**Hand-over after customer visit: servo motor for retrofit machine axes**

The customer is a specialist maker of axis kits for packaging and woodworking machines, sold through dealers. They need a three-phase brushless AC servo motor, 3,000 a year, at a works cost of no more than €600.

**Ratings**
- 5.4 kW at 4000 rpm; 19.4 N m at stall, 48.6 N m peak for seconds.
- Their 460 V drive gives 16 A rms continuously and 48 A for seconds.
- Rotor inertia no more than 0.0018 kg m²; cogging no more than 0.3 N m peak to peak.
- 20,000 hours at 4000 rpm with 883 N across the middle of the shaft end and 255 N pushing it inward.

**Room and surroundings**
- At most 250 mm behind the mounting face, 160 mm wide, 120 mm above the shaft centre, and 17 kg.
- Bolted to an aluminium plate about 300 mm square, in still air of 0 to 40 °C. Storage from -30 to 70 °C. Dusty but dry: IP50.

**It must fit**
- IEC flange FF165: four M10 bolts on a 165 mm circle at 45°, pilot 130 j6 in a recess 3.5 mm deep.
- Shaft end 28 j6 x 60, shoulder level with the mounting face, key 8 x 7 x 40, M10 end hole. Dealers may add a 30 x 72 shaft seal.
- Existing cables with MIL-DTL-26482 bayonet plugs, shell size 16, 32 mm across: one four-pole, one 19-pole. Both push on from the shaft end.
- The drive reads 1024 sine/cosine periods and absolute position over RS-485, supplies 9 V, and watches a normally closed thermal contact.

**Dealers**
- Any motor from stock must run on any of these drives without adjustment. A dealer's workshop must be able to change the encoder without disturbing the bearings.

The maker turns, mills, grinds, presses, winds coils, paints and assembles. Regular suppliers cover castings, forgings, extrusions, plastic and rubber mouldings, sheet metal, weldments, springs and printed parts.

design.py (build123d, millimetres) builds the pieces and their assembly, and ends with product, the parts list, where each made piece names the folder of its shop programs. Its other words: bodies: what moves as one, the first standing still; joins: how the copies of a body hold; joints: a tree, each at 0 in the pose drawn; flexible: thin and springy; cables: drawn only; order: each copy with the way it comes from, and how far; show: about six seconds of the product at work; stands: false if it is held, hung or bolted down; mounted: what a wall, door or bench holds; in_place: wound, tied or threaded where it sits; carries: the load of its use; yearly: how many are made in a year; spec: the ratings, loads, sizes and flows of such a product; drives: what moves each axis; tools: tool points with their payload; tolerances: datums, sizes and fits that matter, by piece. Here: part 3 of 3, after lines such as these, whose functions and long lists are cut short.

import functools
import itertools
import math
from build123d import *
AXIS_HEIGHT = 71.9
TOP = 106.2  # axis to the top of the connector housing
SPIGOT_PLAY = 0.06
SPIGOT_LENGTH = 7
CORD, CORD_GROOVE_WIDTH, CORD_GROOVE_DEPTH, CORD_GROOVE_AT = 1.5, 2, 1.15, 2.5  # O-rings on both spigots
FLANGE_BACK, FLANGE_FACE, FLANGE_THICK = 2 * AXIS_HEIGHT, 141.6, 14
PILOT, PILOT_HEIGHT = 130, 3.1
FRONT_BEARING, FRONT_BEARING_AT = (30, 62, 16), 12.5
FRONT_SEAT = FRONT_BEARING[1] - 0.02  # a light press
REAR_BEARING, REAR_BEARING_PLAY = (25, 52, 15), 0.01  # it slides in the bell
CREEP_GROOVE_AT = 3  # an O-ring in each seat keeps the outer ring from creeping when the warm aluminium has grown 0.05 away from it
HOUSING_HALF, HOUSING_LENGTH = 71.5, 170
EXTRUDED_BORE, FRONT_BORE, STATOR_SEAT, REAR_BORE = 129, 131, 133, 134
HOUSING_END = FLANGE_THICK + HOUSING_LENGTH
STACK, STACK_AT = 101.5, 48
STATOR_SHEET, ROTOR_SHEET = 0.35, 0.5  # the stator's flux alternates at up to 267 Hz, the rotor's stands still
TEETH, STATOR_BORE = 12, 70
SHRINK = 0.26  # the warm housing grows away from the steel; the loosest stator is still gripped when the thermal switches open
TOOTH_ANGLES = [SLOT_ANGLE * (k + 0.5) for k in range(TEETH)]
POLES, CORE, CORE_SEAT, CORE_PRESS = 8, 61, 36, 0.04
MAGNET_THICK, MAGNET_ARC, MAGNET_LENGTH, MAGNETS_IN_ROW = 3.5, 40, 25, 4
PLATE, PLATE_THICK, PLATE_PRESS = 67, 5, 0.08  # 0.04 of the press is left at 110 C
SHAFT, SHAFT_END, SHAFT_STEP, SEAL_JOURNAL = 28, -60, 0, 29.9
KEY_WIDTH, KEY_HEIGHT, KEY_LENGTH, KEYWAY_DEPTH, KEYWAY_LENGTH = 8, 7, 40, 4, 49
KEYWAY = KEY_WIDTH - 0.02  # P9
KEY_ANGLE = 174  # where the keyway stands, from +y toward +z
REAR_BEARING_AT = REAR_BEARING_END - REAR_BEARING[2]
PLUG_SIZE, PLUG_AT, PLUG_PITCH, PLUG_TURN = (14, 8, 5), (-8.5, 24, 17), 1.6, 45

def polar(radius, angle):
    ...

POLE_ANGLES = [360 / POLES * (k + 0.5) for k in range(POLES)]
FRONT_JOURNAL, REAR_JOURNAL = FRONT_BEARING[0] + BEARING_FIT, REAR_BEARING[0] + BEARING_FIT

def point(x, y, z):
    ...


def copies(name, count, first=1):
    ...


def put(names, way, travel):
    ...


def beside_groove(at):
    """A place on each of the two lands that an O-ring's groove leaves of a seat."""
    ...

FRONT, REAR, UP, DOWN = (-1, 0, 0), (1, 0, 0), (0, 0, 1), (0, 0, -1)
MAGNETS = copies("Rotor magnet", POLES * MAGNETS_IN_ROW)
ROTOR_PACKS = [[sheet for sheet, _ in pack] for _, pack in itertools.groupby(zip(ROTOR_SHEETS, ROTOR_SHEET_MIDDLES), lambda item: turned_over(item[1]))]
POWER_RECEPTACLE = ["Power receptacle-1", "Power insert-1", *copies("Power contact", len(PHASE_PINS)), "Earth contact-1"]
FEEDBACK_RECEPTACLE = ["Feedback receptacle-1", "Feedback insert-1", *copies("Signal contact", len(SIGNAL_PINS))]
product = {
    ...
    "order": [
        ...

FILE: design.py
        {"group": "rotor and flange", "steps": [
            {"put": ["Shaft-1"]}, put("Balance plate-1", REAR, 165),
            # three packs, each stacked and baked in a jig and pressed on in one stroke; the middle one is turned over
            *[step for k, pack in enumerate(ROTOR_PACKS, 1) for step in ({"group": f"rotor pack {k}", "steps": [put(sheet, REAR, 5) for sheet in pack]}, put(f"@rotor pack {k}", REAR, 160))],
            put("Balance plate-2", REAR, 60),
            *[put(MAGNETS[k * MAGNETS_IN_ROW:(k + 1) * MAGNETS_IN_ROW], (0, *polar(1, KEY_ANGLE + angle)), 15) for k, angle in enumerate(POLE_ANGLES)],
            {"put": ["Rotor band-1"], "in_place": "wound"},
            put(["Rear bearing inner ring-1", "Rear bearing outer ring-1"], REAR, 40),
            {"group": "flange", "steps": [
                {"put": ["Front flange-1"]}, put("Front bearing O-ring-1", FRONT, 30), put(["Front bearing inner ring-1", "Front bearing outer ring-1"], FRONT, 40),
                put("Bore circlip-1", FRONT, 20), put("Front O-ring-1", REAR, 20)]},
            put("@flange", FRONT, 100)]},
        put("@rotor and flange", FRONT, 200),
        put(copies("Flange screw, thread lock", 8), FRONT, 30),
        {"group": "bell", "steps": [{"put": ["Rear bell-1"]}, put("Wave spring washer-1", FRONT, 25), put("Rear bearing O-ring-1", FRONT, 15), put("Rear O-ring-1", FRONT, 20)]},
        put("@bell", REAR, 40),  # the stator's two sockets pass through its open window
        put(copies("Bell screw, thread lock", 8), REAR, 55),
        put("Lead grommet-1", REAR, 45),
        put(["Motor socket-1", "Thermal socket-1"], REAR, 35), put(copies("Socket screw, thread lock", 2), REAR, 40),
        {"group": "encoder", "steps": [{"put": ["Encoder body-1", "Encoder hub-1"]}, put("Encoder flexure-1", FRONT, 10), put(copies("Flexure screw, thread lock", 2), FRONT, 15)]},
        put("@encoder", REAR, 35),
        put("Encoder screw, thread lock-1", REAR, 35),
        put(copies("Flexure screw, thread lock", 4, 3), REAR, 40),
        put("Hood gasket-1", UP, 10),
        # The hood is wired on the bench: each receptacle comes with its leads, which are fed through its bore and then given their plugs.
        {"group": "hood", "steps": [
            {"put": ["Connector housing-1"]}, put(copies("Receptacle gasket", 2), FRONT, 10), put(POWER_RECEPTACLE, FRONT, 20), put(FEEDBACK_RECEPTACLE, FRONT, 20),
            put(copies("Receptacle screw, thread lock", 8), FRONT, 25)]},
        put("@hood", UP, 20),  # its three plugs and the earth terminal drop through the pad's window first
        put(copies("Toothed washer", 2), UP, 45), put(["Hood screw, thread lock-1", *copies("Foot screw", 2)], UP, 45),
        put("Earth terminal-1", REAR, 30), put("Lock washer-1", REAR, 30), put("Earth screw-1", REAR, 40),
        put(["Motor plug-1", "Thermal plug-1"], REAR, 20), put("Encoder plug-1", (0, *polar(1, 90 + PLUG_TURN)), 12),
        put("Cover gasket-1", REAR, 10), put("Rear cover-1", REAR, 10), put(copies("Cover screw, thread lock", 8), REAR, 15),
        put("Key-1", (0, *polar(1, KEY_ANGLE)), 15),
        put("Warning label-1", (0, 1, 0), 15), put("Warning label-2", (0, -1, 0), 15),
    ],
    "show": [{"move": {"shaft": -84}, "seconds": 1}, {"move": {"shaft": 96}, "seconds": 0.8}, {"move": {"shaft": -264}, "seconds": 1.2},
             {"move": {"shaft": 1440}, "seconds": 3, "steady": True}],
    "tolerances": {
        "Shaft": {"general": "ISO 2768-mK", "features": [{"at": [0, SHAFT / 2, SHAFT_END / 2], "size": [-0.004, 0.009], "ra": 0.8},
                                                         {"at": [0, FRONT_JOURNAL / 2, FRONT_BEARING_AT + 8], "size": "js5", "ra": 0.8},
                                                         {"at": [0, REAR_JOURNAL / 2, REAR_BEARING_AT + 8], "size": "js5", "ra": 0.8},
                                                         {"at": [0, CORE_SEAT / 2, STACK_AT + STACK / 2], "size": "js6", "position": 0.02, "ra": 0.8},
                                                         *[{"at": [(SHAFT - KEYWAY_DEPTH) / 2, side * KEYWAY / 2, SHAFT_END / 2], "place": 0.02} for side in (1, -1)]]},
        "Housing": {"general": "ISO 2768-mK", "datums": [[HOUSING_HALF - 2, 0, 0], [FRONT_BORE / 2, 0, SPIGOT_LENGTH / 2]],
                    "features": [{"at": [FRONT_BORE / 2, 0, SPIGOT_LENGTH / 2], "size": "JS7"},
                                 {"at": [STATOR_SEAT / 2, 0, HOUSING_LENGTH / 2], "size": "JS7", "position": 0.04, "ra": 1.6},
                                 {"at": [REAR_BORE / 2, 0, HOUSING_LENGTH - SPIGOT_LENGTH / 2], "size": "JS7", "position": 0.04}]},
        "Front flange": {"general": "ISO 2768-mK", "datums": [[AXIS_HEIGHT - 4, 0, 0], [PILOT / 2, 0, -PILOT_HEIGHT / 2]],
                         "features": [{"at": [PILOT / 2, 0, -PILOT_HEIGHT / 2], "size": [-0.011, 0.014]},
                                      *[{"at": [FRONT_SEAT / 2, 0, FRONT_BEARING_AT + z], "size": "JS6", "position": 0.03} for z in beside_groove(CREEP_GROOVE_AT)],
                                      *[{"at": [(FRONT_BORE - SPIGOT_PLAY) / 2, 0, FLANGE_THICK + z], "size": "js7", "position": 0.04} for z in beside_groove(CORD_GROOVE_AT)]]},
        "Rear bell": {"general": "ISO 2768-mK", "datums": [[HOUSING_HALF - 2, 0, 0], [(REAR_BORE - SPIGOT_PLAY) / 2, 0, -1]],
                      "features": [*[{"at": [(REAR_BORE - SPIGOT_PLAY) / 2, 0, -z], "size": "js7"} for z in beside_groove(CORD_GROOVE_AT)],
                                   *[{"at": [(REAR_BEARING[1] + REAR_BEARING_PLAY) / 2, 0, REAR_BEARING_AT - HOUSING_END + z], "size": "JS6", "position": 0.03}
                                     for z in beside_groove(CREEP_GROOVE_AT)]]},
        "Stator lamination": {"general": "ISO 2768-fH", "features": [{"at": [(STATOR_SEAT + SHRINK) / 2, 0, STATOR_SHEET / 2], "size": [-0.05, 0.06]},
                                                                     {"at": [*polar(STATOR_BORE / 2, TOOTH_ANGLES[0]), STATOR_SHEET / 2], "size": "JS10"}]},
        "Rotor lamination": {"general": "ISO 2768-fH", "features": [{"at": [0, (CORE_SEAT - CORE_PRESS) / 2, ROTOR_SHEET / 2], "size": [-0.04, 0.03]},
                                                                    {"at": [*polar(CORE / 2, POLE_ANGLES[0]), ROTOR_SHEET / 2], "size": "js10"}]},
        "Balance plate": {"general": "ISO 2768-mK", "features": [{"at": [(CORE_SEAT - PLATE_PRESS) / 2, 0, PLATE_THICK / 2], "size": "JS7"}]},
    },
    "stands": False,
    "mounted": ["Front flange-1"],
    "carries": [{"on": ["Shaft-1"], "newtons": 883}],  # 90 kgf at the middle of the shaft's end
    # The temperatures are those of storage; it runs in air of 0 to 40 C
    "spec": {"size": [284.5, FLANGE_BACK, AXIS_HEIGHT + TOP], "grams": 15000, "volts": 460, "watts": 5400, "rpm": 4000, "ip": 50, "celsius": [-30, 70],
             "mates": [["Front flange-1", "PCD 165"], ["Shaft-1", "M10"]],
             "loads": [{"on": "Shaft-1", "newtons": 883, "way": [0, 0, -1], "at": point(SHAFT_END / 2, 0, 0)}, {"on": "Shaft-1", "newtons": 255, "way": [1, 0, 0], "at": point(SHAFT_END, 0, 0)},
                       {"joint": "shaft", "newton_metres": 48.6}]},
}
